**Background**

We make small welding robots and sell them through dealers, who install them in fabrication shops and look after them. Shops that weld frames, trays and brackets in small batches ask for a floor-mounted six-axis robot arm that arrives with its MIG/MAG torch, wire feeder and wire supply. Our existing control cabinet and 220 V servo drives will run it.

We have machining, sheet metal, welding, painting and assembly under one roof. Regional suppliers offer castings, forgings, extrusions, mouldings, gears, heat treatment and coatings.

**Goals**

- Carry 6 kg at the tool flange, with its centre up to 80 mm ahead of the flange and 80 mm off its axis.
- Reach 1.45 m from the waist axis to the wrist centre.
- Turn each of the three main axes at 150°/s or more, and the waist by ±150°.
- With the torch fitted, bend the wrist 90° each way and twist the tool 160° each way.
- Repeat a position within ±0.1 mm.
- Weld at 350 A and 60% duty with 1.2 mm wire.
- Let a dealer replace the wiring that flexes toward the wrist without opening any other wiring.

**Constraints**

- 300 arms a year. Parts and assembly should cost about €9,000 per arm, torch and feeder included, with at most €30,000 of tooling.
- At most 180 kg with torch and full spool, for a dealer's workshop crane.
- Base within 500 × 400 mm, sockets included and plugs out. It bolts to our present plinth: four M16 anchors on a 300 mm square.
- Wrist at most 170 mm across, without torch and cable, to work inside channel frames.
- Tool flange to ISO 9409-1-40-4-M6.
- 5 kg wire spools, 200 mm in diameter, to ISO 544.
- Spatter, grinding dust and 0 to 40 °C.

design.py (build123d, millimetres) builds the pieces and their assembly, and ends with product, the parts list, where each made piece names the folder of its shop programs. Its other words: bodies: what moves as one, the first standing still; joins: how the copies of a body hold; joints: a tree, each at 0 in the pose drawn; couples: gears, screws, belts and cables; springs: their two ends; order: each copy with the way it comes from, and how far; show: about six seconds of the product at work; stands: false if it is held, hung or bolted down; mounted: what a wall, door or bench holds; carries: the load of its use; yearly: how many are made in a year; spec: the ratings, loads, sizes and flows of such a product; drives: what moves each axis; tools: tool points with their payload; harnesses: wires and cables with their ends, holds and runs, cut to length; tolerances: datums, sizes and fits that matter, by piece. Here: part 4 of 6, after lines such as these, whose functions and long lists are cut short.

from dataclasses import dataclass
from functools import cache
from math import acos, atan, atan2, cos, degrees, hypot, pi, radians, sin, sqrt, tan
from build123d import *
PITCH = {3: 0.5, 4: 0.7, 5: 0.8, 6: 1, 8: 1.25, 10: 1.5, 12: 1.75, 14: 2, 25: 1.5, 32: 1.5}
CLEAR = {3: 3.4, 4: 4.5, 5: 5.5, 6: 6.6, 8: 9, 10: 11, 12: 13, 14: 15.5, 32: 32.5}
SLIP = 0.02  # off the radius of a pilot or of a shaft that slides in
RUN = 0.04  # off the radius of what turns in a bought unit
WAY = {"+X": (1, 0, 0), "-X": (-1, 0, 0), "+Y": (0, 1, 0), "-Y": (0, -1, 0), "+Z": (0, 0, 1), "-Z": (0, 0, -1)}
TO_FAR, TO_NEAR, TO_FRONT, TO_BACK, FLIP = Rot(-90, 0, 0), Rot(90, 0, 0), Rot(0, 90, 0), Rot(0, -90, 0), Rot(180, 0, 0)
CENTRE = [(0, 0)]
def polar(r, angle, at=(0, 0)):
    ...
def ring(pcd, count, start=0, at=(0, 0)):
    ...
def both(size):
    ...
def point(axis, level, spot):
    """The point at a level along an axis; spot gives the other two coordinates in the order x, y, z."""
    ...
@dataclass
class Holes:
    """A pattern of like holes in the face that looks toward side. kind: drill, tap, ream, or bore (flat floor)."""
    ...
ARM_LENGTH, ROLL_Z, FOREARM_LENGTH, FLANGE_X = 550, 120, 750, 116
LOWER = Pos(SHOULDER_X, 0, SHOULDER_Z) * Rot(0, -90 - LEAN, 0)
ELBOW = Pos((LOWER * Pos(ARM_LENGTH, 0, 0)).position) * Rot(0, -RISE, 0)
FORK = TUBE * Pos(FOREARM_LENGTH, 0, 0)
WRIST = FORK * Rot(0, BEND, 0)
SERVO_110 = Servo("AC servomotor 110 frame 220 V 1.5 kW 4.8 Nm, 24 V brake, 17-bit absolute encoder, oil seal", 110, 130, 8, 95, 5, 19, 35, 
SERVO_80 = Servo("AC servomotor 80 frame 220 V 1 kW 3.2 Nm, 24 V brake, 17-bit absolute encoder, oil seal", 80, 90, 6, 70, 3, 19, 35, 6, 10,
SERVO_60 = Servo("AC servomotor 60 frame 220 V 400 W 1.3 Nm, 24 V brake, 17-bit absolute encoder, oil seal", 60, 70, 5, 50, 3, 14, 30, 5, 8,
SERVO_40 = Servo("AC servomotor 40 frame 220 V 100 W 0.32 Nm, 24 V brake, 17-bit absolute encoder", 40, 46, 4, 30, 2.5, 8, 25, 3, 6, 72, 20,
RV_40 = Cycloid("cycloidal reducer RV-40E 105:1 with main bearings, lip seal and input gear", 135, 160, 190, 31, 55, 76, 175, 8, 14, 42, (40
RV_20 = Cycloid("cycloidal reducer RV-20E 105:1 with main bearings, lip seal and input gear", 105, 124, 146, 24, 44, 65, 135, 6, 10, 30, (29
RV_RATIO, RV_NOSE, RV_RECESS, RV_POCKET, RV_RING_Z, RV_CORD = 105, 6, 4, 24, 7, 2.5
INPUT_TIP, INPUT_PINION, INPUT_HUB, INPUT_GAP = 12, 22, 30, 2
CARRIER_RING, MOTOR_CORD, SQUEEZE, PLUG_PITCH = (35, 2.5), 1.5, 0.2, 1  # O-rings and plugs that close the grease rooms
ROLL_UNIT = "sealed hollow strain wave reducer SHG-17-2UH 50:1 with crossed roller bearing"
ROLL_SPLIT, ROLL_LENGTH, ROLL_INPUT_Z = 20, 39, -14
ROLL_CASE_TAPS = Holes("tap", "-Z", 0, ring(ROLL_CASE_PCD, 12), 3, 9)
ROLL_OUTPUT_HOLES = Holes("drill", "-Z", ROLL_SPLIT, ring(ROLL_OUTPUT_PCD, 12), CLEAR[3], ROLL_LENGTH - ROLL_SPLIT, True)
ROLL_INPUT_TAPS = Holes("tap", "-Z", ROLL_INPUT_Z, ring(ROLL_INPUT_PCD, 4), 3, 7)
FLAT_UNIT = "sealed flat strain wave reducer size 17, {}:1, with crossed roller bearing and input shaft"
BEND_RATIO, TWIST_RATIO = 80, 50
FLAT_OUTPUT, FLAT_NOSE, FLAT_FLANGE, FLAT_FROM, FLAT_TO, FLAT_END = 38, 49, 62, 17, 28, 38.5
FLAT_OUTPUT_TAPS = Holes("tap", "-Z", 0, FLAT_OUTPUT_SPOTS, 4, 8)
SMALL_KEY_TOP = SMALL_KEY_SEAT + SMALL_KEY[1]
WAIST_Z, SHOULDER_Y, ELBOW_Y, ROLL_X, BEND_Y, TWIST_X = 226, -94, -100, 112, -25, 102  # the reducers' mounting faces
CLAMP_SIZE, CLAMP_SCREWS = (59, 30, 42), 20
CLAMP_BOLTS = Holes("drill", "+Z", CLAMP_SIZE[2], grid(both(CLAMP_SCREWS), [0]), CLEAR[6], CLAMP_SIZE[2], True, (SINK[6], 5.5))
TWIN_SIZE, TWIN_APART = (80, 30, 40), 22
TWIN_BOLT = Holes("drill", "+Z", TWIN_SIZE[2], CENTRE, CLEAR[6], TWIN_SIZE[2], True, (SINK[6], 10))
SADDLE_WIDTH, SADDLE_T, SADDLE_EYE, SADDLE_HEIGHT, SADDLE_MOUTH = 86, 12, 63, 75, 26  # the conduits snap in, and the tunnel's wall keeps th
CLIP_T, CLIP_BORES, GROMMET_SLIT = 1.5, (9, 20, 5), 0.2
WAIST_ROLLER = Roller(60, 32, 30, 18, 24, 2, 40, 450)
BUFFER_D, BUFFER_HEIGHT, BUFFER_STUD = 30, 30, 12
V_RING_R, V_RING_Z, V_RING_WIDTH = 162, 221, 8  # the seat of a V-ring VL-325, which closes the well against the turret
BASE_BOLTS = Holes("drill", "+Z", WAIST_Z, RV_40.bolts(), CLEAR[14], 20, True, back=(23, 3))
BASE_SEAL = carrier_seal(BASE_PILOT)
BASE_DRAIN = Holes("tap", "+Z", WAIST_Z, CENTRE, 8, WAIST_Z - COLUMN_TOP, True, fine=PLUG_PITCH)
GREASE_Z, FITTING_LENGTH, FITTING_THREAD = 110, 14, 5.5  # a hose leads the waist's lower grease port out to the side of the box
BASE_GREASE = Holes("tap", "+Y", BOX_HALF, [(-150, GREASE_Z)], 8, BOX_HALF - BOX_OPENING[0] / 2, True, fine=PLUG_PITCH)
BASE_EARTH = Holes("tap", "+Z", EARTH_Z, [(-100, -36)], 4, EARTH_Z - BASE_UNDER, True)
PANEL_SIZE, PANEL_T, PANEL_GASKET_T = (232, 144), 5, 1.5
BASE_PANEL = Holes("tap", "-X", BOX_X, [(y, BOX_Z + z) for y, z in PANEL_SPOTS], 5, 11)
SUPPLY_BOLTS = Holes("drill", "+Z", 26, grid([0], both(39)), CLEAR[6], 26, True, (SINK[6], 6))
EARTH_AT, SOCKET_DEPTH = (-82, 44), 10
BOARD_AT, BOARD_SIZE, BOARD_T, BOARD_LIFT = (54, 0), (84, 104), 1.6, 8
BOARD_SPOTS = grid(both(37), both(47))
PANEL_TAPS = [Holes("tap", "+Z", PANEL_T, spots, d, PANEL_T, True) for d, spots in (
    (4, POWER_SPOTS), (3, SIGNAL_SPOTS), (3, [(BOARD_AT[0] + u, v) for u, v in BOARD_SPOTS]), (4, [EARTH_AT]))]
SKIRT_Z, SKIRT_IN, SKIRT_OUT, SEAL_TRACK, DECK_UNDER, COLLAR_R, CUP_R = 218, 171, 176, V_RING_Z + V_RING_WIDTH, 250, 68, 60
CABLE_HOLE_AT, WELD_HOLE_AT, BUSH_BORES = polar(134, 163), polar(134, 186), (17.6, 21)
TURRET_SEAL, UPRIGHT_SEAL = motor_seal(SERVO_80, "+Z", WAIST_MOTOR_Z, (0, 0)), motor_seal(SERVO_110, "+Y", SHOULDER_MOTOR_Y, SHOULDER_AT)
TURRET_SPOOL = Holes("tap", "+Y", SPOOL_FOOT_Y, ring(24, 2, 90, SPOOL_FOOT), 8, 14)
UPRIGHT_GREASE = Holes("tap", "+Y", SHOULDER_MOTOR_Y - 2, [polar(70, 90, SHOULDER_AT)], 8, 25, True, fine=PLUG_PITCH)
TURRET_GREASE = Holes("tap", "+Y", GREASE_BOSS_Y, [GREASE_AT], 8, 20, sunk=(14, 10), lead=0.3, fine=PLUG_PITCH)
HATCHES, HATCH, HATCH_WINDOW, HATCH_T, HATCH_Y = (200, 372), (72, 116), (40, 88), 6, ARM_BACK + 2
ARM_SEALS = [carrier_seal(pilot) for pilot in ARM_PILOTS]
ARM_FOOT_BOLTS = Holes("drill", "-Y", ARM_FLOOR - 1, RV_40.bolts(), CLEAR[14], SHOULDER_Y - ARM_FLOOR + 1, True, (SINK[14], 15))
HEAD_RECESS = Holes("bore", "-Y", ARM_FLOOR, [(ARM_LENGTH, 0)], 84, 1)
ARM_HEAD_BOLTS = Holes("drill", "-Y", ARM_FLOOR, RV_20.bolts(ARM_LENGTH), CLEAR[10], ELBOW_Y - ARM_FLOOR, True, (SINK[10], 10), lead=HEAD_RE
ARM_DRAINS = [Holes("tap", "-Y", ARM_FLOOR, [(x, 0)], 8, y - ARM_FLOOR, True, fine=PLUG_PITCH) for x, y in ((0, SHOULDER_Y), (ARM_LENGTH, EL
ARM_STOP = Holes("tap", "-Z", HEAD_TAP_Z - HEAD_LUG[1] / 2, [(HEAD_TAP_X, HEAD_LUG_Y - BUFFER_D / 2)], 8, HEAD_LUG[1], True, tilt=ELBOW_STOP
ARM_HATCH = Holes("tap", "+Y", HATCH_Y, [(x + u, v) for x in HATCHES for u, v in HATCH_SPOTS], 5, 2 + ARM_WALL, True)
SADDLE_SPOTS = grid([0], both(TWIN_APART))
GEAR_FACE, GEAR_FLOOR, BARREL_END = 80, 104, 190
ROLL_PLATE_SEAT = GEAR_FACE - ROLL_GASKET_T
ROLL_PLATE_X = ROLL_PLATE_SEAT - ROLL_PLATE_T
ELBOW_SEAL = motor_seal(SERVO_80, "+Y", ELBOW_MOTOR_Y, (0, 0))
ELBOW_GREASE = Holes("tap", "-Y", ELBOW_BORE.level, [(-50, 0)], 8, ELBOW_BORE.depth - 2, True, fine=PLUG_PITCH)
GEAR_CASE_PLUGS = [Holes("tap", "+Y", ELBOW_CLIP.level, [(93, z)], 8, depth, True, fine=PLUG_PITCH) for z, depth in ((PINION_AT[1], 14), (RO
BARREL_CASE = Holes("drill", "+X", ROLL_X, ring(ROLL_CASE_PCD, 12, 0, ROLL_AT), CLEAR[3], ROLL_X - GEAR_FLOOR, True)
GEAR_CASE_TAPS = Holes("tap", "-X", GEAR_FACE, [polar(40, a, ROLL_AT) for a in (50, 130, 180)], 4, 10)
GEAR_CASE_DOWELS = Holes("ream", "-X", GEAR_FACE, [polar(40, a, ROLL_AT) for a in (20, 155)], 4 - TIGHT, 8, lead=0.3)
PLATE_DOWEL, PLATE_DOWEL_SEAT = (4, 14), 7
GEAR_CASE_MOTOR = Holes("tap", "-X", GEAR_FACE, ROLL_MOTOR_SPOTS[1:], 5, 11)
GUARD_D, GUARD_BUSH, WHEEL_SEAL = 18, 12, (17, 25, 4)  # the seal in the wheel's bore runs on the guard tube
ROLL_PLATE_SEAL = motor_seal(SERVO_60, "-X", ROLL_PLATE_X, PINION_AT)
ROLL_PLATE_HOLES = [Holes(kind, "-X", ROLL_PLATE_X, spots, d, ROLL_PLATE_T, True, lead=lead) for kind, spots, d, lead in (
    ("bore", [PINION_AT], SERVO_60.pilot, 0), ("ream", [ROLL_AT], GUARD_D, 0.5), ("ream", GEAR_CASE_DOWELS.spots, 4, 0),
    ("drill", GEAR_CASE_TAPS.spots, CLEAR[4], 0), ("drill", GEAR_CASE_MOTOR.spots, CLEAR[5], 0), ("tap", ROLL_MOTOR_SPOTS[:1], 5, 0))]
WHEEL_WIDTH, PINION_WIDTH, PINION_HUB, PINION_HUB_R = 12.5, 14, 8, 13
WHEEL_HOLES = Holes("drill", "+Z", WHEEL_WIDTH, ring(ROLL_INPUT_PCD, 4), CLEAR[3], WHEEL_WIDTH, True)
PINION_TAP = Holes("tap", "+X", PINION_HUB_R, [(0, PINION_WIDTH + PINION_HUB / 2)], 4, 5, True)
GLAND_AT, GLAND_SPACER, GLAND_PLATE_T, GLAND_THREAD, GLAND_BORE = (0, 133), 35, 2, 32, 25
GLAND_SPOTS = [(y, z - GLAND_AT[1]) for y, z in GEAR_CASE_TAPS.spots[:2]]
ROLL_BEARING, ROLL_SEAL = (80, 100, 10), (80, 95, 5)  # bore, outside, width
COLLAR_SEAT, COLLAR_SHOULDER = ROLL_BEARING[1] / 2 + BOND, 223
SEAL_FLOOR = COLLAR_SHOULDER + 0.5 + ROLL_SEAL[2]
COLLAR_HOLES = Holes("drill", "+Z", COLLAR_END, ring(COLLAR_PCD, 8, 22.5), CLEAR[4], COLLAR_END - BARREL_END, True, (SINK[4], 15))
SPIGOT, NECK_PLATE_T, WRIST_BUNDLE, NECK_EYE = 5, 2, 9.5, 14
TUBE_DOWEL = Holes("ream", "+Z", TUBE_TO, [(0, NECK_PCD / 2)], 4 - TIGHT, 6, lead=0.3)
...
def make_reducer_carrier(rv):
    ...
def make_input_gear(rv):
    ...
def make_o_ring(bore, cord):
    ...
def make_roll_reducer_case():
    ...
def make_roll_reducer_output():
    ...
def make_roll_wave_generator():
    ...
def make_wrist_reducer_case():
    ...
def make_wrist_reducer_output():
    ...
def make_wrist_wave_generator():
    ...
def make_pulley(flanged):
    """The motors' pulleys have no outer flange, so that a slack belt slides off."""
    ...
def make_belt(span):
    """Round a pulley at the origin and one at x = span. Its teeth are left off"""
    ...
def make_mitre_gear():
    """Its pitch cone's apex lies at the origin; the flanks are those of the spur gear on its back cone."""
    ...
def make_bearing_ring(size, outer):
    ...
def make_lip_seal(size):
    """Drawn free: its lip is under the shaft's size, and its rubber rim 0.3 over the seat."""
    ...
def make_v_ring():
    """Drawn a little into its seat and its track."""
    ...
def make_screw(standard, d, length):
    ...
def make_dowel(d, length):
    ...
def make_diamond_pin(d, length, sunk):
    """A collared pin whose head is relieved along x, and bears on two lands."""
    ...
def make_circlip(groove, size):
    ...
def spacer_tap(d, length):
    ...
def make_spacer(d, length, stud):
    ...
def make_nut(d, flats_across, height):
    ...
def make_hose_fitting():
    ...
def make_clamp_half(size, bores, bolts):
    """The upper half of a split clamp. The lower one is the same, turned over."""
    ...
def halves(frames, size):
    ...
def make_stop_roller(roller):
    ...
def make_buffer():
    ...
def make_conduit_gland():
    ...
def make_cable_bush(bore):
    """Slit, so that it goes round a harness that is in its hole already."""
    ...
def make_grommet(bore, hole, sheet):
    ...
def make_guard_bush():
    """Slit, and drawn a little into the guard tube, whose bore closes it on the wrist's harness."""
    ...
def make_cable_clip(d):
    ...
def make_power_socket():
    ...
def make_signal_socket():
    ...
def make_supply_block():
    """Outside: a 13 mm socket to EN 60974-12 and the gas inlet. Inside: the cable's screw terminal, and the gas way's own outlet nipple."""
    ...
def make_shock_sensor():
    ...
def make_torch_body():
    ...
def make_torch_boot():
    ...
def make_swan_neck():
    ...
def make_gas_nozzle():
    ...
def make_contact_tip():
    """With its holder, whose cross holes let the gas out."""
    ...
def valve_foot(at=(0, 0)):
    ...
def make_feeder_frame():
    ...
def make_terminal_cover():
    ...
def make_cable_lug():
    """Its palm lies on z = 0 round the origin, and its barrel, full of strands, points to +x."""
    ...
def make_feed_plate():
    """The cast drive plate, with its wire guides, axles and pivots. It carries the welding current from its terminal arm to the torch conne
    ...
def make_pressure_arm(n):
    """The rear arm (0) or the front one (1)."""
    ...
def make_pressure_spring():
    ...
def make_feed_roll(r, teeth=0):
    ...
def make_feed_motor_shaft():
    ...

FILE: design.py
def make_pressure_knob():
    stop, seat = TONGUE[1] + ARM_LIFT - KNOB_TAPS.level, KNOB_SEAT - KNOB_TAPS.level
    with BuildPart() as knob:
        turned(solid_section([(3, -8), (3, stop), (3.75, stop), (3.75, seat), (6, seat), (6, 47, 3)]))
    return knob.part


def make_feeder_lid():
    with BuildPart() as lid:
        prism(oblong((102, 87), 8, (86, 272)), "Y", -30, -42)
        fillet(lid.edges().group_by(Axis.Y)[0], 4)
        prism(oblong((98, 83), 6, (86, 272)), "Y", -30, -40, mode=Mode.SUBTRACT)
        prism(oblong((70, 2), 0.5, (90, 229.5)), "Y", -30, -6)
        prism(oblong((70, 2), 0.5, (90, 314.5)), "Y", -30, -6)
        cut(Holes("drill", "-Y", -42, LID_TAPS.spots, CLEAR[4], 2, True))
    return lid.part


def make_feed_motor():
    with BuildPart() as motor:
        turned(solid_section([(30, 12), (30, 52), (58, 54, 3), (62, 62), (62, 68), (58, 76, 3), (22, 80), (22, 92, 3)]), Plane(point("Y", 0, FEED_MOTOR_AT), z_dir=WAY["+Y"]))
        tube(0, FEED_PILOT - 2 * SLIP, 12, -13, FEED_PINION_AT, "Y")
        turned(solid_section([(5 + RUN, 9), (5 + RUN, 50 - RUN), (9 + RUN, 50 - RUN), (9 + RUN, 60 + RUN)]), Plane(point("Y", WIRE_AT[0], FEED_PINION_AT), z_dir=WAY["+Y"]), Mode.SUBTRACT)
        cut(FEED_MOTOR_TAPS)
    return motor.part


def make_gas_valve():
    pilot = VALVE_PILOT.d / 2 - 0.1
    with BuildPart() as valve:
        turned(solid_section([(pilot, -4, -0.5), (pilot, 0), (20, 0), (20, 14), (24, 14, -1), (24, 38), (23, 39), (25, 40), (25, 48, -1)]))
        extrude(valve_foot(), VALVE_FOOT)
        cut(Holes("drill", "+Z", VALVE_FOOT, ring(VALVE_EARS, 2, VALVE_TURN), CLEAR[4], VALVE_FOOT, True))
        for x, y, z in VALVE_PORTS:
            tube(3, 5, 16, x, (y, z), "X")
    return valve.part


def make_torch_connector():
    (pin, step), (nose, tip) = ((bore.d / 2 - play, bore.level - bore.depth + 0.5) for bore, play in ((GUN_SEAT, SLIP / 2), (GUN_NOSE, 0.1)))
    with BuildPart() as connector:
        prism(hexagon(20), "Z", 163, 172)
        turned(solid_section([(nose, tip, -1), (nose, step), (pin, step, -0.5), (pin, GUN_SEAT.level), (9, GUN_SEAT.level), (9, 178)]))
        prism(disc(GUN_BOLT.d / 2, (GUN_SCREW_AT[1] - WIRE_AT[0], GUN_SCREW_AT[0])), "X", *both(pin), mode=Mode.SUBTRACT)
        tube(0, 5, 0, GAS_NIPPLE[1], GAS_NIPPLE[::2], "Y")
        # Behind the gas way, the liner's seal closes round the wire
        turned(solid_section([(0.7, tip), (0.7, 170), (2.5, 170), (2.5, 178)]), mode=Mode.SUBTRACT)
        prism(disc(1.5, GAS_NIPPLE[::2]), "Y", 0, GAS_NIPPLE[1], mode=Mode.SUBTRACT)
    return connector.part


def make_connector_sleeve():
    with BuildPart() as sleeve:
        turned([(2.5, 178), (12, 178), (13.5, 196), (18, 202, 4), (18.5, 256, 10), (13, SLEEVE_END), (2.5, SLEEVE_END)])
        with BuildSketch(Plane.XY.offset(208)):
            with PolarLocations(19.5, 8, 22.5):
                Circle(2)
        extrude(amount=42, mode=Mode.SUBTRACT)
        tube(0, 8, 8, SLEEVE_SOCKET[1], SLEEVE_SOCKET[::2], "Y")
    return sleeve.part


def make_liner_inlet():
    with BuildPart() as inlet:
        turned([(2.5, INLET_END), (8.5, INLET_END, -1), (13.5, -32), (12.5, -31), (14, -30), (15, FEEDER_FROM - 6), (10, FEEDER_FROM), (6, FEEDER_FROM), (6, FEEDER_FROM + 10), (2.5, FEEDER_FROM + 10)])
    return inlet.part


def make_wire_guide():
    (head, height), (stem, depth), throat = GUIDE_HEAD, GUIDE_STEM, GUIDE_THROAT / 2
    centre = throat + GUIDE_BELL, GUIDE_BELL * sin(radians(GUIDE_FLARE)) - height
    with BuildPart() as guide:
        with BuildSketch(Plane.XZ) as section:
            with BuildLine():
                bell = CenterArc(centre, GUIDE_BELL, 180, GUIDE_FLARE)
                Polyline(bell @ 1, (head / 2, -height), (head / 2, 0), (stem / 2, 0), (stem / 2, depth), (throat, depth), bell @ 0)
            make_face()
            fillet(section.vertices().group_by(Axis.Y)[0], 1)
        revolve(axis=Axis.Z)
    return guide.part


def make_liner_outlet():
    d, depth = GUIDE_STEM
    with BuildPart() as outlet:
        turned([(2.5, depth), (d / 2, depth), (d / 2, 0), (12, 0), (12, 10, 1), (10.5, 11), (8.5, OUTLET_END, -0.5), (2.5, OUTLET_END)])
        with BuildSketch():
            RectangleRounded(26, OUTLET_WIDTH - 6, 5)
            pierce(CENTRE, d)
            pierce([(0, y) for y, _ in OUTLET_TAPS.spots], CLEAR[4])
        extrude(amount=OUTLET_FLANGE)
    return outlet.part


def make_spool_guard():
    """A drum that keeps spatter off the wire. It is open on the far side, where the spool goes in."""
    r, face = DRUM_D / 2, DRUM_PAD - DRUM_WALL
    ribs = [corner for rib in DRUM_RIBS for corner in ((rib - 1.5, face), (rib - 1, 0.2), (rib + 1, 0.2), (rib + 1.5, face))]
    with BuildPart() as guard:
        turned(solid_section([(30, 0), (31, face), *ribs, (r, face, -1), (r, DRUM_DEPTH), (r - DRUM_WALL, DRUM_DEPTH), (r - DRUM_WALL, DRUM_PAD, 2)]))
        prism(oblong((30, 70), 2, polar(r, OUTLET_TURN), OUTLET_TURN), "Z", DRUM_PAD + HUB_FLANGE + 12, DRUM_DEPTH, mode=Mode.SUBTRACT)
        cut(Holes("drill", "+Z", DRUM_PAD, HUB_SPOTS, CLEAR[6], DRUM_PAD, True))
    return guard.part


def make_spool_spindle():
    with BuildPart() as spindle:
        turned(solid_section([(30, -HUB_FLANGE), (30, SPINDLE[0][1]), *SPINDLE]))
        cut(HUB_TAPS)
    return spindle.part


def make_spool_hub():
    with BuildPart() as hub:
        turned(solid_section([(52, -3), (52, 0), (HUB_D / 2, 0), (HUB_D / 2, HUB_SHOULDER, -1), (12.5, HUB_SHOULDER), (12.5, SPOOL_WIDTH + 16)]))
        tube(0, 9, 0, 8, DRIVE_PIN)
        turned(solid_section([(r + RUN, z + (RUN if z == SPINDLE[-1][1] else -RUN)) for r, z in SPINDLE]), mode=Mode.SUBTRACT)
    return hub.part


def make_spool_nut():
    with BuildPart() as nut:
        turned([(12.5, 0), (34, 0), (34, 4), (26, 5), (25, 15, 2), (12.5, 15)])
        with Locations((0, 0, 15)), PolarLocations(29, 8):
            Cylinder(7, 18, mode=Mode.SUBTRACT)
    return nut.part


def make_spool():
    face = [(SPOOL_BORE / 2, 0), (COIL[0] / 2, 0), (COIL[0] / 2 + 1, 1.5), (SPOOL_D / 2 - 3, 1.5), (SPOOL_D / 2 - 2, 0), (SPOOL_D / 2, 0), (SPOOL_D / 2, 5), (COIL[0] / 2, 5)]
    with BuildPart() as spool:
        turned(face + [(r, SPOOL_WIDTH - z) for r, z in face[::-1]])
        prism(disc(5, DRIVE_PIN), "Z", 0, 10, mode=Mode.SUBTRACT)
    return spool.part


# ---------------------------------------------------------------- screws: standard, size, length, seats


def seats(frames, holes, lift=0):
    return [frame * place for frame in (frames if isinstance(frames, list) else [frames]) for place in holes.places(lift)]


def far_end(frame, holes):
    return [seat * FLIP for seat in seats(frame, holes, -holes.depth)]


def clocked(seat, toward):
    """The seat of a diamond pin, turned so that its relief looks toward the dowel or spigot that it works with."""
    return Plane(seat.position, toward.position - seat.position, Plane(seat).z_dir).location


def pin_pair(frame, holes, depth):
    dowel, diamond = seats(frame, holes, -depth)
    return dowel, clocked(diamond, dowel)


def in_seat(frame, *seals):
    return [place for seal in seals for place in seats(frame, seal, -seal.depth / 2)]


def on_face(frames, spots, level):
    return seats(frames, Holes("drill", "+Z", level, spots, 0, 0))


FLANGE_PIN = clocked(seats(TOOL_AXIS, FLANGE_HOLES[2], FLANGE_DOWEL_SEAT)[0] * FLIP, TOOL_AXIS * Pos(0, 0, FLANGE_X + FLANGE_DOWEL_SEAT))
PLATE_PINS = pin_pair(ELBOW, GEAR_CASE_DOWELS, PLATE_DOWEL_SEAT)
BRACKET_DOWELS, BRACKET_DIAMONDS = zip(*(pin_pair(WRIST, pins, SMALL_DOWEL_SEAT) for pins in BRACKET_PINS))

# Cap screws are of class 12.9, and all but the earth and terminal screws go in with thread locker
CAP, BUTTON, GRUB, PLUG, STEPPED = "ISO4762", "ISO7380", "ISO4026", "DIN 906", "stepped"
MOTOR_PLATES = [motor * Pos(0, 0, -MOTOR_PLATE_T) for motor in WRIST_MOTORS]
FORK_SIDES = [FORK * Pos(0, -FORK_HALF, 0) * TO_NEAR, FORK * Pos(0, FORK_HALF, 0) * TO_FAR]
WRIST_CAP = TOOL_AXIS * Pos(0, 0, BODY_END)
BOARD_SPACERS = on_face(BOARD, BOARD_SPOTS, -BOARD_LIFT)
EARTH_WASHERS = [PANEL * Pos(*EARTH_AT, -0.8) * FLIP, *BASE_EARTH.places(0.8)]  # on the earth wires' ring lugs
FITTINGS = far_end(Location(), BASE_DRAIN) + far_end(Location(), BASE_GREASE)
ELBOW_BUFFERS = seats(LOWER, ARM_STOP) + far_end(LOWER, ARM_STOP)
SCREWS = {
    "Waist case screw": (CAP, 8, 40, seats(WAIST_GEAR, case_screws(RV_40))),
    "Waist bolt": (CAP, 14, 40, far_end(Location(), BASE_BOLTS)),

    "Waist motor screw": (CAP, 6, 20, seats(WAIST_MOTOR, motor_screws(SERVO_80))),
    "Shoulder case screw": (CAP, 8, 40, seats(SHOULDER_GEAR, case_screws(RV_40))),
    "Shoulder bolt": (CAP, 14, 30, seats(LOWER, ARM_FOOT_BOLTS)),
    "Shoulder motor screw": (CAP, 8, 25, seats(SHOULDER_MOTOR, motor_screws(SERVO_110))),
    "Long draw screw": (CAP, 6, 70, [gear * Pos(0, 0, INPUT_TIP) * FLIP for gear in (WAIST_GEAR, SHOULDER_GEAR)]),
    "Short draw screw": (CAP, 6, 50, [ELBOW_GEAR * Pos(0, 0, INPUT_TIP) * FLIP]),
    "Elbow case screw": (CAP, 6, 35, seats(ELBOW_GEAR, case_screws(RV_20))),
    "Elbow bolt": (CAP, 10, 25, seats(LOWER, ARM_HEAD_BOLTS)),
    "Elbow motor screw": (CAP, 6, 18, seats(ELBOW_MOTOR, motor_screws(SERVO_80))),
    "Grease plug": (PLUG, 8, 8, [*BASE_GREASE.places(-1.5), *TURRET_GREASE.places(), *UPRIGHT_GREASE.places(),
                                 *seats(LOWER, ARM_DRAINS[0]), *seats(LOWER, ARM_DRAINS[1], -HEAD_RECESS.depth), *far_end(ELBOW, ELBOW_GREASE),
                                 *(seat for plug in GEAR_CASE_PLUGS for seat in seats(ELBOW, plug)), *seats(WRIST, BODY_PLUGS)]),
    "Clamp screw": (CAP, 6, 45, seats(CLAMPS, CLAMP_BOLTS)),
    "Turret twin screw": (CAP, 6, 40, seats(TWIN, TWIN_BOLT)),
    "Saddle screw": (BUTTON, 5, 20, on_face(HATCH_PLACES, SADDLE_SPOTS, HATCH_T)),
    "Hatch screw": (BUTTON, 5, 14, seats(LOWER, ARM_HATCH, HATCH_T)),
    "Panel screw": (BUTTON, 5, 16, BASE_PANEL.places(PANEL_GASKET_T + PANEL_T)),
    "Power socket screw": (CAP, 4, 8, seats(PANEL, PANEL_TAPS[0], 4)),
    "Signal socket screw": (CAP, 3, 6, seats(PANEL, PANEL_TAPS[1], 3)),
    "Board screw": (CAP, 3, 6, on_face(BOARD, BOARD_SPOTS, BOARD_T)),
    "Earth screw": (CAP, 4, 6, [EARTH_WASHERS[0] * Pos(0, 0, 0.6)]),
    "Base earth screw": (CAP, 4, 10, [EARTH_WASHERS[1] * Pos(0, 0, 0.6)]),
    "Roll case screw": (CAP, 3, 16, far_end(ELBOW, BARREL_CASE)),
    "Roll output screw": (CAP, 3, 25, seats(TUBE_AXIS * Pos(0, 0, ROLL_X), ROLL_OUTPUT_HOLES)),
    "Collar screw": (CAP, 4, 35, seats(BARREL_AXIS, COLLAR_HOLES)),
    "Wheel screw": (CAP, 3, 18, seats(WHEEL, WHEEL_HOLES)),
    "Pinion set screw": (GRUB, 4, 4, seats(PINION, PINION_TAP)),
    "Roll plate screw": (CAP, 4, 16, seats(ELBOW, GEAR_CASE_TAPS, GEAR_FACE - ROLL_PLATE_X)[2:]),
    "Roll motor screw": (CAP, 5, 25, seats(ELBOW, GEAR_CASE_MOTOR, GEAR_FACE - ROLL_PLATE_X + SERVO_60.flange)),
    "Short roll motor screw": (CAP, 5, 16, seats(ELBOW, ROLL_PLATE_HOLES[-1], SERVO_60.flange)),
    "Gland plate screw": (CAP, 4, 8, [p * FLIP for p in on_face(GLAND, GLAND_SPOTS, 0)]),
    "Neck screw": (CAP, 5, 20, [seat for group in FORK_BOLTS for seat in seats(FORK, group)]),
    "Bend case screw": (CAP, 3, 16, seats(FORK, FORK_CASE, FLAT_TO - FLAT_FROM)),
    "Bend output screw": (CAP, 4, 12, far_end(WRIST, BODY_NEAR[2])),
    "Trunnion screw": (CAP, 3, 10, seats(CROSS_AXIS, TRUNNION_HOLES)),
    "Twist case screw": (CAP, 3, 16, seats(WRIST, BODY_FRONT[3], FLAT_TO - FLAT_FROM)),
    "Cap screw": (CAP, 4, 12, seats(WRIST_CAP, CAP_HOLES[1])),
    "Flange screw": (CAP, 4, 12, seats(TOOL_AXIS, FLANGE_HOLES[0])),
    "Wrist motor screw": (CAP, 4, 10, seats(WRIST_MOTORS, motor_screws(SERVO_40))),
    "Tension screw": (CAP, 4, 12, [p for holes in ledge_taps() for p in seats(FORK, holes, MOTOR_PLATE_T)]),
    "Pulley set screw": (GRUB, 3, 4, seats(PULLEYS, PULLEY_TAP, SMALL_KEY_TOP + 4 - PULLEY_TAP.level)),
    "Mitre set screw": (GRUB, 3, 4, seats([CROSS_SHAFT, TWIST_AXIS], MITRE_TAP, SMALL_KEY_TOP + 4 - MITRE_TAP.level)),
    "Cover screw": (STEPPED, 3, 8, on_face(FORK_SIDES, COVER_SPOTS, GASKET_GAP + COVER_T)),
    "Adapter screw": (CAP, 6, 12, seats(TOOL_AXIS, ADAPTER_HOLES[0])),
    "Sensor screw": (CAP, 4, 16, seats(TOOL_AXIS, SENSOR_BOLTS)),
    "Bracket screw": (CAP, 5, 20, seats(WRIST, BRACKET_HOLES[0])),
    "Torch clamp screw": (CAP, 5, 20, seats(WRIST, CLAMP_HOLES[1])),
    "Pinch screw": (CAP, 5, 25, seats(WRIST, PINCH_HOLES[0])),
    "Shelf screw": (CAP, 6, 12, seats(ELBOW, SHELF_HOLES[0])),
    "Feeder screw": (CAP, 6, 14, seats(ELBOW, FEEDER_BOLTS)),
    "Feed motor screw": (CAP, 5, 30, seats(ELBOW, FEED_MOTOR_BOLTS)),
    "Lid screw": (BUTTON, 4, 8, seats(ELBOW, LID_TAPS, 2)),
    "Terminal screw": (CAP, 10, 20, seats(ELBOW, TERMINAL_TAP, LUG_T + TERMINAL_WASHER[2])),
    "Terminal cover screw": (BUTTON, 4, 10, seats(ELBOW, SHROUD_TAP, SHROUD_WALL)),
    "Power pin screw": (CAP, 6, 25, seats(ELBOW, GUN_BOLT)),
    "Valve screw": (CAP, 4, 14, seats(ELBOW, VALVE_TAPS, VALVE_FOOT)),
    "Outlet screw": (BUTTON, 4, 8, seats(OUTLET, OUTLET_TAPS, OUTLET_FLANGE)),
    "Supply screw": (CAP, 6, 30, seats(SUPPLY, SUPPLY_BOLTS)),
    "Clip screw": (BUTTON, 5, 10, on_face(CLIPS, CENTRE, 2 * CLIP_T)),
    "Holder screw": (CAP, 8, 20, TURRET_SPOOL.places(HOLDER_T)),
    "Hub screw": (BUTTON, 6, 25, seats(SPOOL, HUB_TAPS, DRUM_PAD + OUTLET_T + HOLDER_T + HUB_PLATE_T)),
}


def screws(name):
    standard, d, length, places = SCREWS[name]
    return [place * make_screw(standard, d, length) for place in places]


def at(places, piece):
    return [place * piece for place in places]


if __name__ == "__main__":
    assembly = Compound(children=[
        Location() * make_base(),  # Base-1
        PANEL * make_connector_panel(),  # Connector panel-1
        PANEL * Pos(0, 0, -PANEL_GASKET_T) * make_panel_gasket(),  # Panel gasket-1
        Pos(0, 0, V_RING_Z) * make_v_ring(),  # Waist seal-1
        PANEL * Pos(0, 0, PANEL_T) * make_power_socket(),  # Power socket-1
        PANEL * Pos(0, 0, PANEL_T) * make_signal_socket(),  # Signal socket-1
        *at(BOARD_SPACERS, make_spacer(3, BOARD_LIFT, 5)),  # Board spacer
        BOARD * make_battery_board(),  # Battery board-1
        *at(EARTH_WASHERS, make_ring(4.3, 8, 0.6)),  # Earth lock washer
        *at(FITTINGS, make_hose_fitting()),  # Grease fitting
        Location() * make_turret(),  # Turret-1
        Pos(*CABLE_HOLE_AT, DECK_UNDER) * make_cable_bush(BUSH_BORES[0]),  # Cable bush-1
        Pos(*WELD_HOLE_AT, DECK_UNDER) * make_cable_bush(BUSH_BORES[1]),  # Welding cable bush-1
        SUPPLY * make_supply_block(),  # Welding supply block-1
        WAIST_STOP * make_stop_roller(WAIST_ROLLER),  # Waist stop-1
        *at(ELBOW_BUFFERS, make_buffer()),  # Elbow stop
        *at(BUFFERS, make_buffer()),  # Shoulder buffer
        *at(halves(CLAMPS, CLAMP_SIZE), make_clamp_half(CLAMP_SIZE, [0], CLAMP_BOLTS)),  # Clamp half
        *at(halves([TWIN], TWIN_SIZE), make_clamp_half(TWIN_SIZE, both(TWIN_APART), TWIN_BOLT)),  # Twin clamp half
        *at([saddle * Pos(0, SADDLE_T / 2, 0) * TO_NEAR for saddle in SADDLES], make_conduit_saddle()),  # Conduit saddle
        CLIPS[0] * make_cable_clip(CLIP_BORES[0]),  # Small cable clip-1
        CLIPS[1] * make_cable_clip(CLIP_BORES[1]),  # Large cable clip-1
        CLIPS[2] * make_cable_clip(CLIP_BORES[2]),  # Feeder cable clip-1
        *at([WAIST_GEAR, SHOULDER_GEAR], make_reducer_case(RV_40)),  # Main reducer case
        *at([WAIST_GEAR, LOWER * Pos(0, SHOULDER_Y, 0) * TO_FAR], make_reducer_carrier(RV_40)),  # Main reducer carrier
        *at([m * Pos(0, 0, -RV_40.motor_at) for m in (WAIST_MOTOR, SHOULDER_MOTOR)], make_input_gear(RV_40)),  # Main input gear
        *at([g * Pos(0, 0, RV_40.flange_to + RV_RING_Z) for g in (WAIST_GEAR, SHOULDER_GEAR)], make_o_ring(2 * groove_r(RV_40), RV_CORD)),  # Main O ring
        *at([WAIST_MOTOR, ELBOW_MOTOR], make_servo_stator(SERVO_80)),  # Motor 80 stator
        *at([WAIST_MOTOR, ELBOW_MOTOR], make_servo_rotor(SERVO_80)),  # Motor 80 rotor
        *at([WAIST_MOTOR, ELBOW_MOTOR], make_servo_brake(SERVO_80)),  # Motor 80 brake
        *at([WAIST_MOTOR, ELBOW_MOTOR], make_servo_encoder(SERVO_80)),  # Motor 80 encoder
        SHOULDER_MOTOR * make_servo_stator(SERVO_110),  # Motor 110 stator-1
        SHOULDER_MOTOR * make_servo_rotor(SERVO_110),  # Motor 110 rotor-1
        SHOULDER_MOTOR * make_servo_brake(SERVO_110),  # Motor 110 brake-1
        SHOULDER_MOTOR * make_servo_encoder(SERVO_110),  # Motor 110 encoder-1
        LOWER * make_lower_arm(),  # Lower arm-1
        *at(HATCH_PLACES, make_arm_hatch()),  # Arm hatch
        ELBOW * make_elbow_housing(),  # Elbow housing-1
        ELBOW_GEAR * make_reducer_case(RV_20),  # Elbow reducer case-1
        LOWER * Pos(ARM_LENGTH, ELBOW_Y, 0) * TO_FAR * make_reducer_carrier(RV_20),  # Elbow reducer carrier-1
        ELBOW_GEAR * make_input_gear(RV_20),  # Elbow input gear-1
        ELBOW_GEAR * Pos(0, 0, RV_20.flange_to + RV_RING_Z) * make_o_ring(2 * groove_r(RV_20), RV_CORD),  # Elbow O ring-1
        *at(in_seat(Location(), BASE_SEAL) + in_seat(LOWER, *ARM_SEALS), make_o_ring(*CARRIER_RING)),  # Carrier O ring
        *at(in_seat(Location(), TURRET_SEAL) + in_seat(ELBOW, ELBOW_SEAL), make_o_ring(SERVO_80.pilot, MOTOR_CORD)),  # Motor 80 O ring
        *at(in_seat(Location(), UPRIGHT_SEAL), make_o_ring(SERVO_110.pilot, MOTOR_CORD)),  # Motor 110 O ring
        ROLL_GEAR * make_roll_reducer_case(),  # Roll reducer case-1
        TUBE_AXIS * Pos(0, 0, ROLL_X) * make_roll_reducer_output(),  # Roll reducer output-1
        WHEEL * FLIP * Pos(0, 0, -ROLL_INPUT_Z) * make_roll_wave_generator(),  # Roll wave generator-1
        WHEEL * make_roll_wheel(),  # Roll wheel-1
        PINION * make_roll_pinion(),  # Roll pinion-1
        ELBOW * make_roll_motor_plate(),  # Roll motor plate-1
        ELBOW * across("X", ROLL_PLATE_SEAT).location * make_roll_gasket(),  # Roll gasket-1
        *at(in_seat(ELBOW, ROLL_PLATE_SEAL), make_o_ring(SERVO_60.pilot, MOTOR_CORD)),  # Motor 60 O ring
        WHEEL * Pos(0, 0, WHEEL_WIDTH) * FLIP * make_lip_seal(WHEEL_SEAL),  # Wheel seal-1
        PLATE_PINS[0] * make_dowel(*PLATE_DOWEL),  # Plate dowel-1
        PLATE_PINS[1] * make_diamond_pin(*PLATE_DOWEL, PLATE_DOWEL_SEAT),  # Plate diamond pin-1
        BARREL_AXIS * make_guard_tube(),  # Guard tube-1
        GUARD_MOUTH * make_guard_bush(),  # Guard bush-1
        ROLL_MOTOR * make_servo_stator(SERVO_60),  # Motor 60 stator-1
        ROLL_ROTOR * make_servo_rotor(SERVO_60),  # Motor 60 rotor-1
        ROLL_MOTOR * make_servo_brake(SERVO_60),  # Motor 60 brake-1
        ROLL_MOTOR * make_servo_encoder(SERVO_60),  # Motor 60 encoder-1
        *at(seats(ELBOW, GEAR_CASE_TAPS, GEAR_FACE - ROLL_PLATE_X)[:2], make_spacer(4, GLAND_SPACER, 16)),  # Gland spacer
        GLAND * make_gland_plate(),  # Gland plate-1
        GLAND * make_conduit_gland(),  # Conduit gland-1
        GLAND * Pos(0, 0, GLAND_PLATE_T) * make_nut(GLAND_THREAD, 38, 5),  # Gland nut-1
        BARREL_AXIS * make_roll_collar(),  # Roll collar-1
        BARREL_AXIS * Pos(0, 0, SEAL_FLOOR - ROLL_SEAL[2]) * make_lip_seal(ROLL_SEAL),  # Roll seal-1
        BARREL_AXIS * Pos(0, 0, COLLAR_SHOULDER - ROLL_BEARING[2]) * make_bearing_ring(ROLL_BEARING, True),  # Roll bearing outer-1
        TUBE_AXIS * Pos(0, 0, COLLAR_SHOULDER - ROLL_BEARING[2]) * make_bearing_ring(ROLL_BEARING, False),  # Roll bearing inner-1
        TUBE_AXIS * make_forearm_tube(),  # Forearm tube-1
        NECK_PLATE * make_neck_plate(),  # Neck plate-1
        NECK_PLATE * make_grommet(WRIST_BUNDLE, NECK_EYE, NECK_PLATE_T),  # Neck grommet-1
        *at(seats(TUBE_AXIS, TUBE_DOWEL, -6), make_dowel(4, 10)),  # Neck dowel
        *at([*seats(FORK, FORK_PLATE, -FORK_PLATE.depth), *BRACKET_DOWELS], make_dowel(*SMALL_DOWEL)),  # Small dowel
        *at(BRACKET_DIAMONDS, make_diamond_pin(*SMALL_DOWEL, SMALL_DOWEL_SEAT)),  # Small diamond pin
        FORK * make_wrist_fork(),  # Wrist fork-1
        *at(FORK_SIDES, make_wrist_gasket()),  # Wrist gasket
        FORK_SIDES[0] * Pos(0, 0, GASKET_GAP) * make_wrist_cover(),  # Wrist cover-1
        FORK_SIDES[1] * Pos(0, 0, GASKET_GAP) * make_twist_cover(),  # Twist cover-1
        *at(WRIST_MOTORS, make_servo_stator(SERVO_40)),  # Motor 40 stator
        *at(WRIST_MOTORS, make_servo_rotor(SERVO_40)),  # Motor 40 rotor
        *at(WRIST_MOTORS, make_servo_brake(SERVO_40)),  # Motor 40 brake
        *at(WRIST_MOTORS, make_servo_encoder(SERVO_40)),  # Motor 40 encoder
        *at(MOTOR_PLATES, make_wrist_motor_plate()),  # Wrist motor plate
        *at(PULLEYS[:2], make_pulley(False)),  # Motor pulley
        *at(PULLEYS[2:], make_pulley(True)),  # Pulley
        PULLEYS[0] * Pos(0, 0, 3) * make_belt(BEND_SPAN),  # Bend belt-1
        PULLEYS[1] * Pos(0, 0, 3) * make_belt(TWIST_SPAN),  # Twist belt-1
        BEND_GEAR * make_wrist_reducer_case(),  # Bend reducer case-1
        WRIST * Pos(0, BEND_Y, 0) * TO_NEAR * make_wrist_reducer_output(),  # Bend reducer output-1
        BEND_GEAR * make_wrist_wave_generator(),  # Bend wave generator-1
        TWIST_GEAR * make_wrist_reducer_case(),  # Twist reducer case-1
        TWIST_GEAR * make_wrist_reducer_output(),  # Twist reducer output-1
        TWIST_GEAR * make_wrist_wave_generator(),  # Twist wave generator-1
        WRIST * make_wrist_body(),  # Wrist body-1
        CROSS_AXIS * make_trunnion(),  # Trunnion-1
        CROSS_AXIS * Pos(0, 0, FAR_FLOOR - BEND_BEARING[2]) * make_bearing_ring(BEND_BEARING, True),  # Bend bearing outer-1
        CROSS_AXIS * Pos(0, 0, FAR_FLOOR - BEND_BEARING[2]) * make_bearing_ring(BEND_BEARING, False),  # Bend bearing inner-1
        CROSS_AXIS * Pos(0, 0, FAR_FLOOR) * make_circlip(CIRCLIP_GROOVE, CIRCLIP),  # Circlip-1
        *at([CROSS_AXIS * Pos(0, 0, z) for z in CROSS_BEARINGS], make_bearing_ring(CROSS_BEARING, True)),  # Cross bearing outer
        *at([CROSS_AXIS * Pos(0, 0, z) for z in CROSS_BEARINGS], make_bearing_ring(CROSS_BEARING, False)),  # Cross bearing inner
        CROSS_SHAFT * make_cross_shaft(),  # Cross shaft-1
        CROSS_AXIS * Pos(0, 0, CROSS_SEAL_END - CROSS_SEAL[2]) * make_lip_seal(CROSS_SEAL),  # Cross seal-1
        *at(KEYS, make_key()),  # Parallel key
        *at([CROSS_SHAFT, TWIST_AXIS], make_mitre_gear()),  # Mitre gear
        TWIST_AXIS * make_twist_shaft(),  # Twist shaft-1
        TWIST_AXIS * Pos(0, 0, TWIST_SEAT) * make_bearing_ring(TWIST_BEARING, True),  # Twist bearing outer-1
        TWIST_AXIS * Pos(0, 0, TWIST_SEAT) * make_bearing_ring(TWIST_BEARING, False),  # Twist bearing inner-1
        TWIST_AXIS * Pos(0, 0, SMALL_GROOVE[1] + CIRCLIP_PLAY) * make_circlip(SMALL_GROOVE, SMALL_CIRCLIP),  # Small circlip-1
        TWIST_AXIS * Pos(0, 0, BORE_GROOVE[1]) * make_circlip(BORE_GROOVE, BORE_CIRCLIP),  # Bore circlip-1
        WRIST_CAP * make_wrist_cap(),  # Wrist cap-1
        TOOL_AXIS * make_tool_flange(),  # Tool flange-1

        FLANGE_PIN * make_diamond_pin(*FLANGE_DOWEL, FLANGE_DOWEL_SEAT),  # Flange diamond pin-1
        TOOL_AXIS * make_sensor_adapter(),  # Sensor adapter-1
        TOOL_AXIS * make_shock_sensor(),  # Shock sensor-1
        WRIST * make_torch_bracket(),  # Torch bracket-1
        WRIST * make_torch_clamp(),  # Torch clamp-1
        TORCH_AXIS * make_torch_body(),  # Torch body-1
        TORCH_AXIS * make_torch_boot(),  # Torch boot-1
        WRIST * make_swan_neck(),  # Swan neck-1
        NOZZLE * make_gas_nozzle(),  # Gas nozzle-1
        NOZZLE * make_contact_tip(),  # Contact tip-1
        ELBOW * make_feeder_shelf(),  # Feeder shelf-1
        ELBOW * make_feeder_frame(),  # Feeder frame-1
        ELBOW * make_feed_plate(),  # Feed plate-1
        *at(FEED_WHEELS, make_feed_roll(FEED_R, FEED_ROLL_TEETH)),  # Feed roll
        *at(PRESSURE_ROLLS, make_feed_roll(PRESS_R)),  # Pressure roll
        ELBOW * make_pressure_arm(0),  # Rear pressure arm-1
        ELBOW * make_pressure_arm(1),  # Front pressure arm-1
        *at(PRESSURE_SPRINGS, make_pressure_spring()),  # Pressure spring
        CABLE_LUG * make_cable_lug(),  # Cable lug-1
        *at(seats(ELBOW, TERMINAL_TAP, LUG_T), make_ring(*TERMINAL_WASHER)),  # Terminal washer
        ELBOW * make_terminal_cover(),  # Terminal cover-1
        *at(seats(ELBOW, KNOB_TAPS), make_pressure_knob()),  # Pressure knob
        ELBOW * make_feeder_lid(),  # Feeder lid-1
        ELBOW * make_feed_motor(),  # Feed motor-1
        FEED_SHAFT * make_feed_motor_shaft(),  # Feed motor shaft-1
        VALVE * make_gas_valve(),  # Gas valve-1
        WIRE_AXIS * make_torch_connector(),  # Torch connector-1
        WIRE_AXIS * make_connector_sleeve(),  # Connector sleeve-1
        WIRE_AXIS * make_liner_inlet(),  # Liner inlet-1
        HOLDER * make_spool_holder(),  # Spool holder-1
        OUTLET * make_outlet_arm(),  # Outlet arm-1
        LINER_START * make_liner_outlet(),  # Liner outlet-1
        LINER_START * make_wire_guide(),  # Wire guide-1
        HOLDER * Rot(0, 0, HUB_PLATE_TURN) * FLIP * make_hub_plate(),  # Hub plate-1
        SPOOL * make_spool_spindle(),  # Spool spindle-1
        DRUM * make_spool_guard(),  # Spool guard-1
        SPOOL * make_spool_hub(),  # Spool hub-1
        SPOOL * make_spool(),  # Spool-1
        SPOOL * Pos(0, 0, (SPOOL_WIDTH - COIL[2]) / 2) * make_ring(*COIL),  # Wire coil-1
        SPOOL * Pos(0, 0, SPOOL_WIDTH) * make_spool_nut(),  # Spool nut-1
        *screws("Waist case screw"),  # Waist case screw
        *screws("Waist bolt"),  # Waist bolt
        *screws("Waist motor screw"),  # Waist motor screw
        *screws("Shoulder case screw"),  # Shoulder case screw
        *screws("Shoulder bolt"),  # Shoulder bolt
        *screws("Shoulder motor screw"),  # Shoulder motor screw
        *screws("Long draw screw"),  # Long draw screw
        *screws("Short draw screw"),  # Short draw screw
        *screws("Elbow case screw"),  # Elbow case screw
        *screws("Elbow bolt"),  # Elbow bolt
        *screws("Elbow motor screw"),  # Elbow motor screw
        *screws("Grease plug"),  # Grease plug
        *screws("Clamp screw"),  # Clamp screw
        *screws("Turret twin screw"),  # Turret twin screw
        *screws("Saddle screw"),  # Saddle screw
        *screws("Hatch screw"),  # Hatch screw
        *screws("Panel screw"),  # Panel screw
        *screws("Power socket screw"),  # Power socket screw
        *screws("Signal socket screw"),  # Signal socket screw
        *screws("Board screw"),  # Board screw
        *screws("Earth screw"),  # Earth screw
        *screws("Base earth screw"),  # Base earth screw
        *screws("Roll case screw"),  # Roll case screw
        *screws("Roll output screw"),  # Roll output screw
        *screws("Collar screw"),  # Collar screw
        *screws("Wheel screw"),  # Wheel screw
        *screws("Pinion set screw"),  # Pinion set screw
        *screws("Roll plate screw"),  # Roll plate screw
        *screws("Roll motor screw"),  # Roll motor screw
        *screws("Short roll motor screw"),  # Short roll motor screw
        *screws("Gland plate screw"),  # Gland plate screw
        *screws("Neck screw"),  # Neck screw
        *screws("Bend case screw"),  # Bend case screw
        *screws("Bend output screw"),  # Bend output screw
        *screws("Trunnion screw"),  # Trunnion screw
        *screws("Twist case screw"),  # Twist case screw
        *screws("Cap screw"),  # Cap screw
        *screws("Flange screw"),  # Flange screw
        *screws("Wrist motor screw"),  # Wrist motor screw
        *screws("Tension screw"),  # Tension screw
        *screws("Pulley set screw"),  # Pulley set screw
        *screws("Mitre set screw"),  # Mitre set screw
        *screws("Cover screw"),  # Cover screw
        *screws("Adapter screw"),  # Adapter screw
        *screws("Sensor screw"),  # Sensor screw
        *screws("Bracket screw"),  # Bracket screw
        *screws("Torch clamp screw"),  # Torch clamp screw
        *screws("Pinch screw"),  # Pinch screw
        *screws("Shelf screw"),  # Shelf screw
        *screws("Feeder screw"),  # Feeder screw
        *screws("Feed motor screw"),  # Feed motor screw
        *screws("Lid screw"),  # Lid screw
        *screws("Terminal screw"),  # Terminal screw
        *screws("Terminal cover screw"),  # Terminal cover screw
        *screws("Power pin screw"),  # Power pin screw
        *screws("Valve screw"),  # Valve screw
        *screws("Outlet screw"),  # Outlet screw
        *screws("Supply screw"),  # Supply screw
        *screws("Clip screw"),  # Clip screw
        *screws("Holder screw"),  # Holder screw
        *screws("Hub screw"),  # Hub screw
    ])


# ---------------------------------------------------------------- the product


def spot(frame, x=0, y=0, z=0):
    return [round(v, 3) for v in (frame * Pos(x, y, z)).position]


def way(frame, x=0, y=0, z=0):
    return [round(v, 6) for v in ((frame * Pos(x, y, z)).position - frame.position).normalized()]


def move(frame, x=0, y=0, z=0):
    return [round(v, 3) for v in (frame * Pos(x, y, z)).position - frame.position]


def copies(name, *numbers):
    return [f"{name}-{n}" for n in numbers or range(1, len(SCREWS[name][3]) + 1)]


def every(*names):
    return [copy for name in names for copy in copies(name)]


def motor_case(frame_size, n=1):
    return [f"Motor {frame_size} {part}-{n}" for part in ("stator", "brake", "encoder")]


def female(*patterns):
    return [{"male": False, "d": h.d, "pitch": h.pitch, "from": spot(p), "to": spot(p, z=-h.depth)} for h in patterns for p in h.places()]


def male(d, start, end, fine=0):
    return [{"male": True, "d": d, "pitch": fine or PITCH[d], "from": [0, 0, start], "to": [0, 0, end]}]


def bought(name, finish, material, grams, threads=None):
    return {"bought": name, "finish": finish, "material": material, "grams": round(grams, 2)} | ({"threads": threads} if threads else {})


WHITE, BLACK, ALLOY = "#efeee4 paint", "black paint", "aluminium 6061-T6"
MADE = {
    "Base": ("cast iron", WHITE), "Turret": ("ductile iron", WHITE), "Lower arm": ("ductile iron", WHITE),
    "Elbow housing": ("aluminium A356-T6", WHITE), "Wrist fork": ("aluminium A356", WHITE),
    "Roll collar": ("structural steel S355", WHITE), "Forearm tube": (ALLOY, WHITE), "Wrist body": (ALLOY, WHITE), "Wrist cap": (ALLOY, WHITE),
    "Roll motor plate": (ALLOY, "black anodised aluminium"), "Guard tube": (ALLOY, "aluminium"), "Sensor adapter": (ALLOY, "aluminium"),
    "Torch bracket": (ALLOY, "aluminium"), "Torch clamp": (ALLOY, "aluminium"), "Feeder shelf": (ALLOY, "black anodised aluminium"),
    "Roll wheel": ("case-hardening steel 16MnCr5", "steel"), "Roll pinion": ("case-hardening steel 16MnCr5", "steel"),
    "Trunnion": ("steel C45", "blackened steel"), "Cross shaft": ("steel C45", "blackened steel"), "Twist shaft": ("steel C45", "blackened steel"), "Tool flange": ("steel C45", "blackened steel"),
    "Connector panel": ("mild steel S235", WHITE), "Arm hatch": ("mild steel S235", WHITE), "Spool holder": ("mild steel S235", BLACK), "Outlet arm": ("mild steel S235", BLACK),
    "Gland plate": ("steel DC01", WHITE), "Neck plate": ("steel DC01", "zinc steel"), "Wrist motor plate": ("mild steel S235", "zinc steel"),
    "Wrist cover": ("aluminium 5052-H32", BLACK), "Wrist gasket": ("foam", "black rubber"), "Battery board": ("FR4", "green plastic"),
    "Twist cover": ("PA12", BLACK), "Panel gasket": ("rubber", "black rubber"), "Roll gasket": ("card", "card"), "Conduit saddle": ("acetal (POM)", "black plastic"), "Hub plate": ("mild steel S235", BLACK),
}
FEEDER = "four-roll wire drive for 1.2 mm wire"
FEED_MOTOR = "flat geared DC motor 24 V 65 W with insulated gear case and pinion"
CONNECTOR = "torch cable connector, 350 A, with notched 5/8 inch power pin, gas nipple, liner seal and insulating sleeve"
LINER_END = "flanged end fitting for wire conduit, with polished alumina trumpet"
TORCH = "air-cooled robot MIG torch 350 A with keyed body, boot, keyed swan neck, nozzle and 1.2 mm tip"
WIRE_SPOOL = "spool D200 with 5 kg of 1.2 mm welding wire"
SPOOL_HUB = "spool hub 50 mm for spools to EN ISO 544, with drive pin and friction brake 0.8 Nm"
BEARINGS = {"Roll": ("ball bearing 6816-2RS 80x100x10", 150), "Bend": ("ball bearing 6906-2RS 30x47x9", 50),
            "Cross": ("ball bearing 688-2RS 8x16x5", 4), "Twist": ("ball bearing 6001-2RS 12x28x8", 22)}

pieces = {name: {"folder": name.lower().replace(" ", "_"), "material": material, "finish": finish} for name, (material, finish) in MADE.items()}
pieces |= {name: {"bought": f"{standard} M{d}x{length}"} for name, (standard, d, length, _) in SCREWS.items()}
pieces["Grease plug"] = bought("taper plug DIN 906 M8x1", "blackened steel", "steel", 2.5, male(8, 0, -8, PLUG_PITCH))
pieces["Cover screw"] = bought("stepped button head screw M3x5 with a 4x3 shoulder", "blackened steel", "steel", 0.8, male(3, -COVER_T - GASKET_GAP, -8))
pieces["Pinch screw"]["finish"] = "blackened steel"
for name in ("Elbow bolt", "Shoulder bolt", "Elbow case screw", "Collar screw", "Neck screw", "Cap screw", "Hub screw", "Hatch screw", "Lid screw", "Feed motor screw"):
    pieces[name]["finish"] = "zinc steel"
for motor in (SERVO_110, SERVO_80, SERVO_60, SERVO_40):
    pieces |= {
        f"Motor {motor.square} stator": bought(motor.name, BLACK, "aluminium", 0.58 * motor.grams),
        f"Motor {motor.square} rotor": bought(motor.name, "steel", "steel", 0.2 * motor.grams, motor.shaft > 14 and female(shaft_tap(motor))),
        f"Motor {motor.square} brake": bought(motor.name, BLACK, "steel", 0.17 * motor.grams),
        f"Motor {motor.square} encoder": bought(motor.name, "black plastic", "PA6-GF30", 0.05 * motor.grams),
    }
for name, rv, finish in (("Main", RV_40, "blackened steel"), ("Elbow", RV_20, WHITE)):
    pieces |= {
        f"{name} reducer case": bought(rv.name, finish, "steel", 0.36 * rv.grams),
        f"{name} reducer carrier": bought(rv.name, "steel", "steel", 0.61 * rv.grams, female(carrier_taps(rv))),
        f"{name} input gear": bought(rv.name, "steel", "steel", 0.03 * rv.grams),
        f"{name} O ring": {"bought": f"ORING {2 * groove_r(rv):g}x{RV_CORD}", "material": "rubber NBR"},
    }
for name, (bore, cord) in (("Carrier", CARRIER_RING), *((f"Motor {motor.square}", (motor.pilot, MOTOR_CORD)) for motor in (SERVO_110, SERVO_80, SERVO_60))):
    pieces[f"{name} O ring"] = {"bought": f"ORING {bore}x{cord}", "material": "rubber NBR"}
for name, unit in (("Bend", FLAT_UNIT.format(BEND_RATIO)), ("Twist", FLAT_UNIT.format(TWIST_RATIO))):
    pieces |= {
        f"{name} reducer case": bought(unit, "steel", "steel", 260),
        f"{name} reducer output": bought(unit, "steel", "steel", 140, female(FLAT_OUTPUT_TAPS)),
        f"{name} wave generator": bought(unit, "steel", "steel", 60),
    }
pieces["Waist stop"] = bought("stop roller {0.tyre}x{0.height} with urethane tyre, on a hardened {0.core} mm stud M{0.thread}x{0.pitch}".format(WAIST_ROLLER), "black plastic", "steel", WAIST_ROLLER.grams,
                              male(WAIST_ROLLER.thread, -WAIST_ROLLER.shank, -WAIST_ROLLER.length, WAIST_ROLLER.pitch))
for name in ("Shoulder buffer", "Elbow stop"):
    pieces[name] = bought("urethane bump stop 30x30, 90 Shore A, with M8 stud", "black rubber", "polyurethane", 38, male(8, 0, -BUFFER_STUD))
for name, (size, grams) in BEARINGS.items():
    pieces |= {f"{name} bearing {part}": bought(size, "steel", "bearing steel 100Cr6", grams * share) for part, share in (("inner", 0.25), ("outer", 0.75))}
pieces |= {
    "Roll reducer case": bought(ROLL_UNIT, "steel", "steel", 380, female(ROLL_CASE_TAPS)),
    "Roll reducer output": bought(ROLL_UNIT, "steel", "steel", 440),
    "Roll wave generator": bought(ROLL_UNIT, "steel", "steel", 180, female(ROLL_INPUT_TAPS)),
    "Motor pulley": bought("timing pulley HTD 3M, 24 teeth, bore 8 with keyway, one flange", "aluminium", ALLOY, 9, female(PULLEY_TAP)),
    "Pulley": bought("timing pulley HTD 3M, 24 teeth, bore 8 with keyway, two flanges", "aluminium", ALLOY, 10, female(PULLEY_TAP)),
    "Bend belt": bought(f"timing belt HTD {2 * BEND_SPAN + PULLEY_TEETH * BELT_PITCH}-3M-{BELT_WIDTH}", "black rubber", "rubber CR", 4),
    "Twist belt": bought(f"timing belt HTD {2 * TWIST_SPAN + PULLEY_TEETH * BELT_PITCH}-3M-{BELT_WIDTH}", "black rubber", "rubber CR", 5),
    "Mitre gear": bought("hardened mitre gear, module 1, 24 teeth, bore 8 with keyway", "blackened steel", "steel C45", 26, female(MITRE_TAP)),
    "Roll seal": bought("radial shaft seal 80x95x5", "black rubber", "rubber NBR", 15),
    "Wheel seal": bought("radial shaft seal 17x25x4", "black rubber", "rubber NBR", 2),
    "Cross seal": bought("radial shaft seal 8x14x4", "black rubber", "rubber NBR", 1),
    "Waist seal": bought("V-ring seal VL-325, free bore 292", "black rubber", "rubber NBR", 38),
    "Parallel key": bought("parallel key DIN 6885 A 3x3x8", "steel", "steel C45", 0.5),
    "Circlip": bought("circlip DIN 471 30x1.5", "blackened steel", "spring steel", 3) | {"flexible": True},
    "Small circlip": bought("circlip DIN 471 12x1", "blackened steel", "spring steel", 0.5) | {"flexible": True},
    "Bore circlip": bought("circlip DIN 472 28x1.2", "blackened steel", "spring steel", 1.8) | {"flexible": True},
    "Plate dowel": {"bought": "ISO2338 4x14"}, "Neck dowel": {"bought": "ISO2338 4x10"},
    "Small dowel": {"bought": "ISO2338 3x8"},
    "Flange diamond pin": bought("diamond locating pin 6x12 with collar, hardened, shank m6, head 0.03 under", "steel", "steel", 2.4),
    "Plate diamond pin": bought("diamond locating pin 4x14 with collar, hardened, shank m6, head 0.03 under", "steel", "steel", 1.3),
    "Small diamond pin": bought("diamond locating pin 3x8 with collar, hardened, shank m6, head 0.03 under", "steel", "steel", 0.5),
    "Cable lug": bought("compression cable lug DIN 46235, 95 mm2, M10", "nickel", "copper", 80),
    "Terminal washer": bought("conical spring washer DIN 6796 10, captive on the terminal screw", "zinc steel", "spring steel", 6.5),
    "Earth lock washer": bought("serrated lock washer DIN 6798 A4.3, captive on the earth screw", "zinc steel", "spring steel", 0.14),
    "Board spacer": bought("hexagon spacer M3x8, male-female", "brass", "brass C360", 2, male(3, 0, -5) + female(spacer_tap(3, BOARD_LIFT))),
    "Gland spacer": bought("hexagon spacer M4x35 with a 16 mm stud", "zinc steel", "steel", 12.5, male(4, 0, -16) + female(spacer_tap(4, GLAND_SPACER))),
    "Grease fitting": bought("push-in fitting M8x1 for 6 mm hose", "nickel", "brass C360", 8, male(8, 0, -FITTING_THREAD, PLUG_PITCH)),
    "Clamp half": bought("half of a pipe clamp DIN 3015-1 for 28 mm conduit", "black plastic", "PA6", 22),
    "Twin clamp half": bought("half of a twin clamp for two 28 mm conduits, M6", "black plastic", "PA6", 30),
    "Conduit gland": bought("conduit gland M32 for 28 mm conduit", "black plastic", "PA6", 22, male(GLAND_THREAD, 0, 8)),
    "Gland nut": bought("lock nut M32x1.5", "black plastic", "PA6", 3, female(Holes("tap", "+Z", 5, CENTRE, GLAND_THREAD, 5))),
    "Cable bush": bought("split cable grommet 17/42", "black rubber", "rubber NBR", 24),
    "Welding cable bush": bought("split cable grommet 21/42", "black rubber", "rubber NBR", 22),
    "Guard bush": bought("split cable bush 9.5/14", "black rubber", "rubber NBR", 1.5),
    "Neck grommet": bought("split rubber grommet 9.5/14", "black rubber", "rubber NBR", 2),
    **{f"{name} cable clip": bought(f"P-clip for {bore} mm", "black plastic", "PA6", 1 + bore / 20) for name, bore in zip(("Small", "Large", "Feeder"), CLIP_BORES)},
    "Power socket": bought("modular heavy-duty bulkhead socket, size 24B, 400 V: three modules of 3 x 40 A + 4 x 10 A, three of 8 x 16 A, and earth", "grey paint", "aluminium", 320),
    "Signal socket": bought("M23 flange socket, 17 poles, with leads", "nickel", "brass C360", 40),
    "Welding supply block": bought("insulated junction block with 400 A welding socket and gas inlet", "black plastic", "PA6-GF30", 210),
    "Shock sensor": bought("torch shock sensor with 24 V break contact", "chrome", "aluminium", 480, female(SENSOR_TAPS)),
    "Torch body": bought(TORCH, "#9a6234 plastic", "phenolic laminate", 260),
    "Torch boot": bought(TORCH, "black rubber", "rubber CR", 6),
    "Swan neck": bought(TORCH, "chrome", "copper", 170),
    "Gas nozzle": bought(TORCH, "chrome", "copper", 80),
    "Contact tip": bought(TORCH, "copper", "copper", 20),
    "Feeder frame": bought("insulating frame of the wire drive", "#38383a plastic", "PA6-GF30", 400, female(VALVE_TAPS, SHROUD_TAP)),
    "Terminal cover": bought("insulating terminal cover of the wire drive", "#38383a plastic", "PA6-GF30", 10),
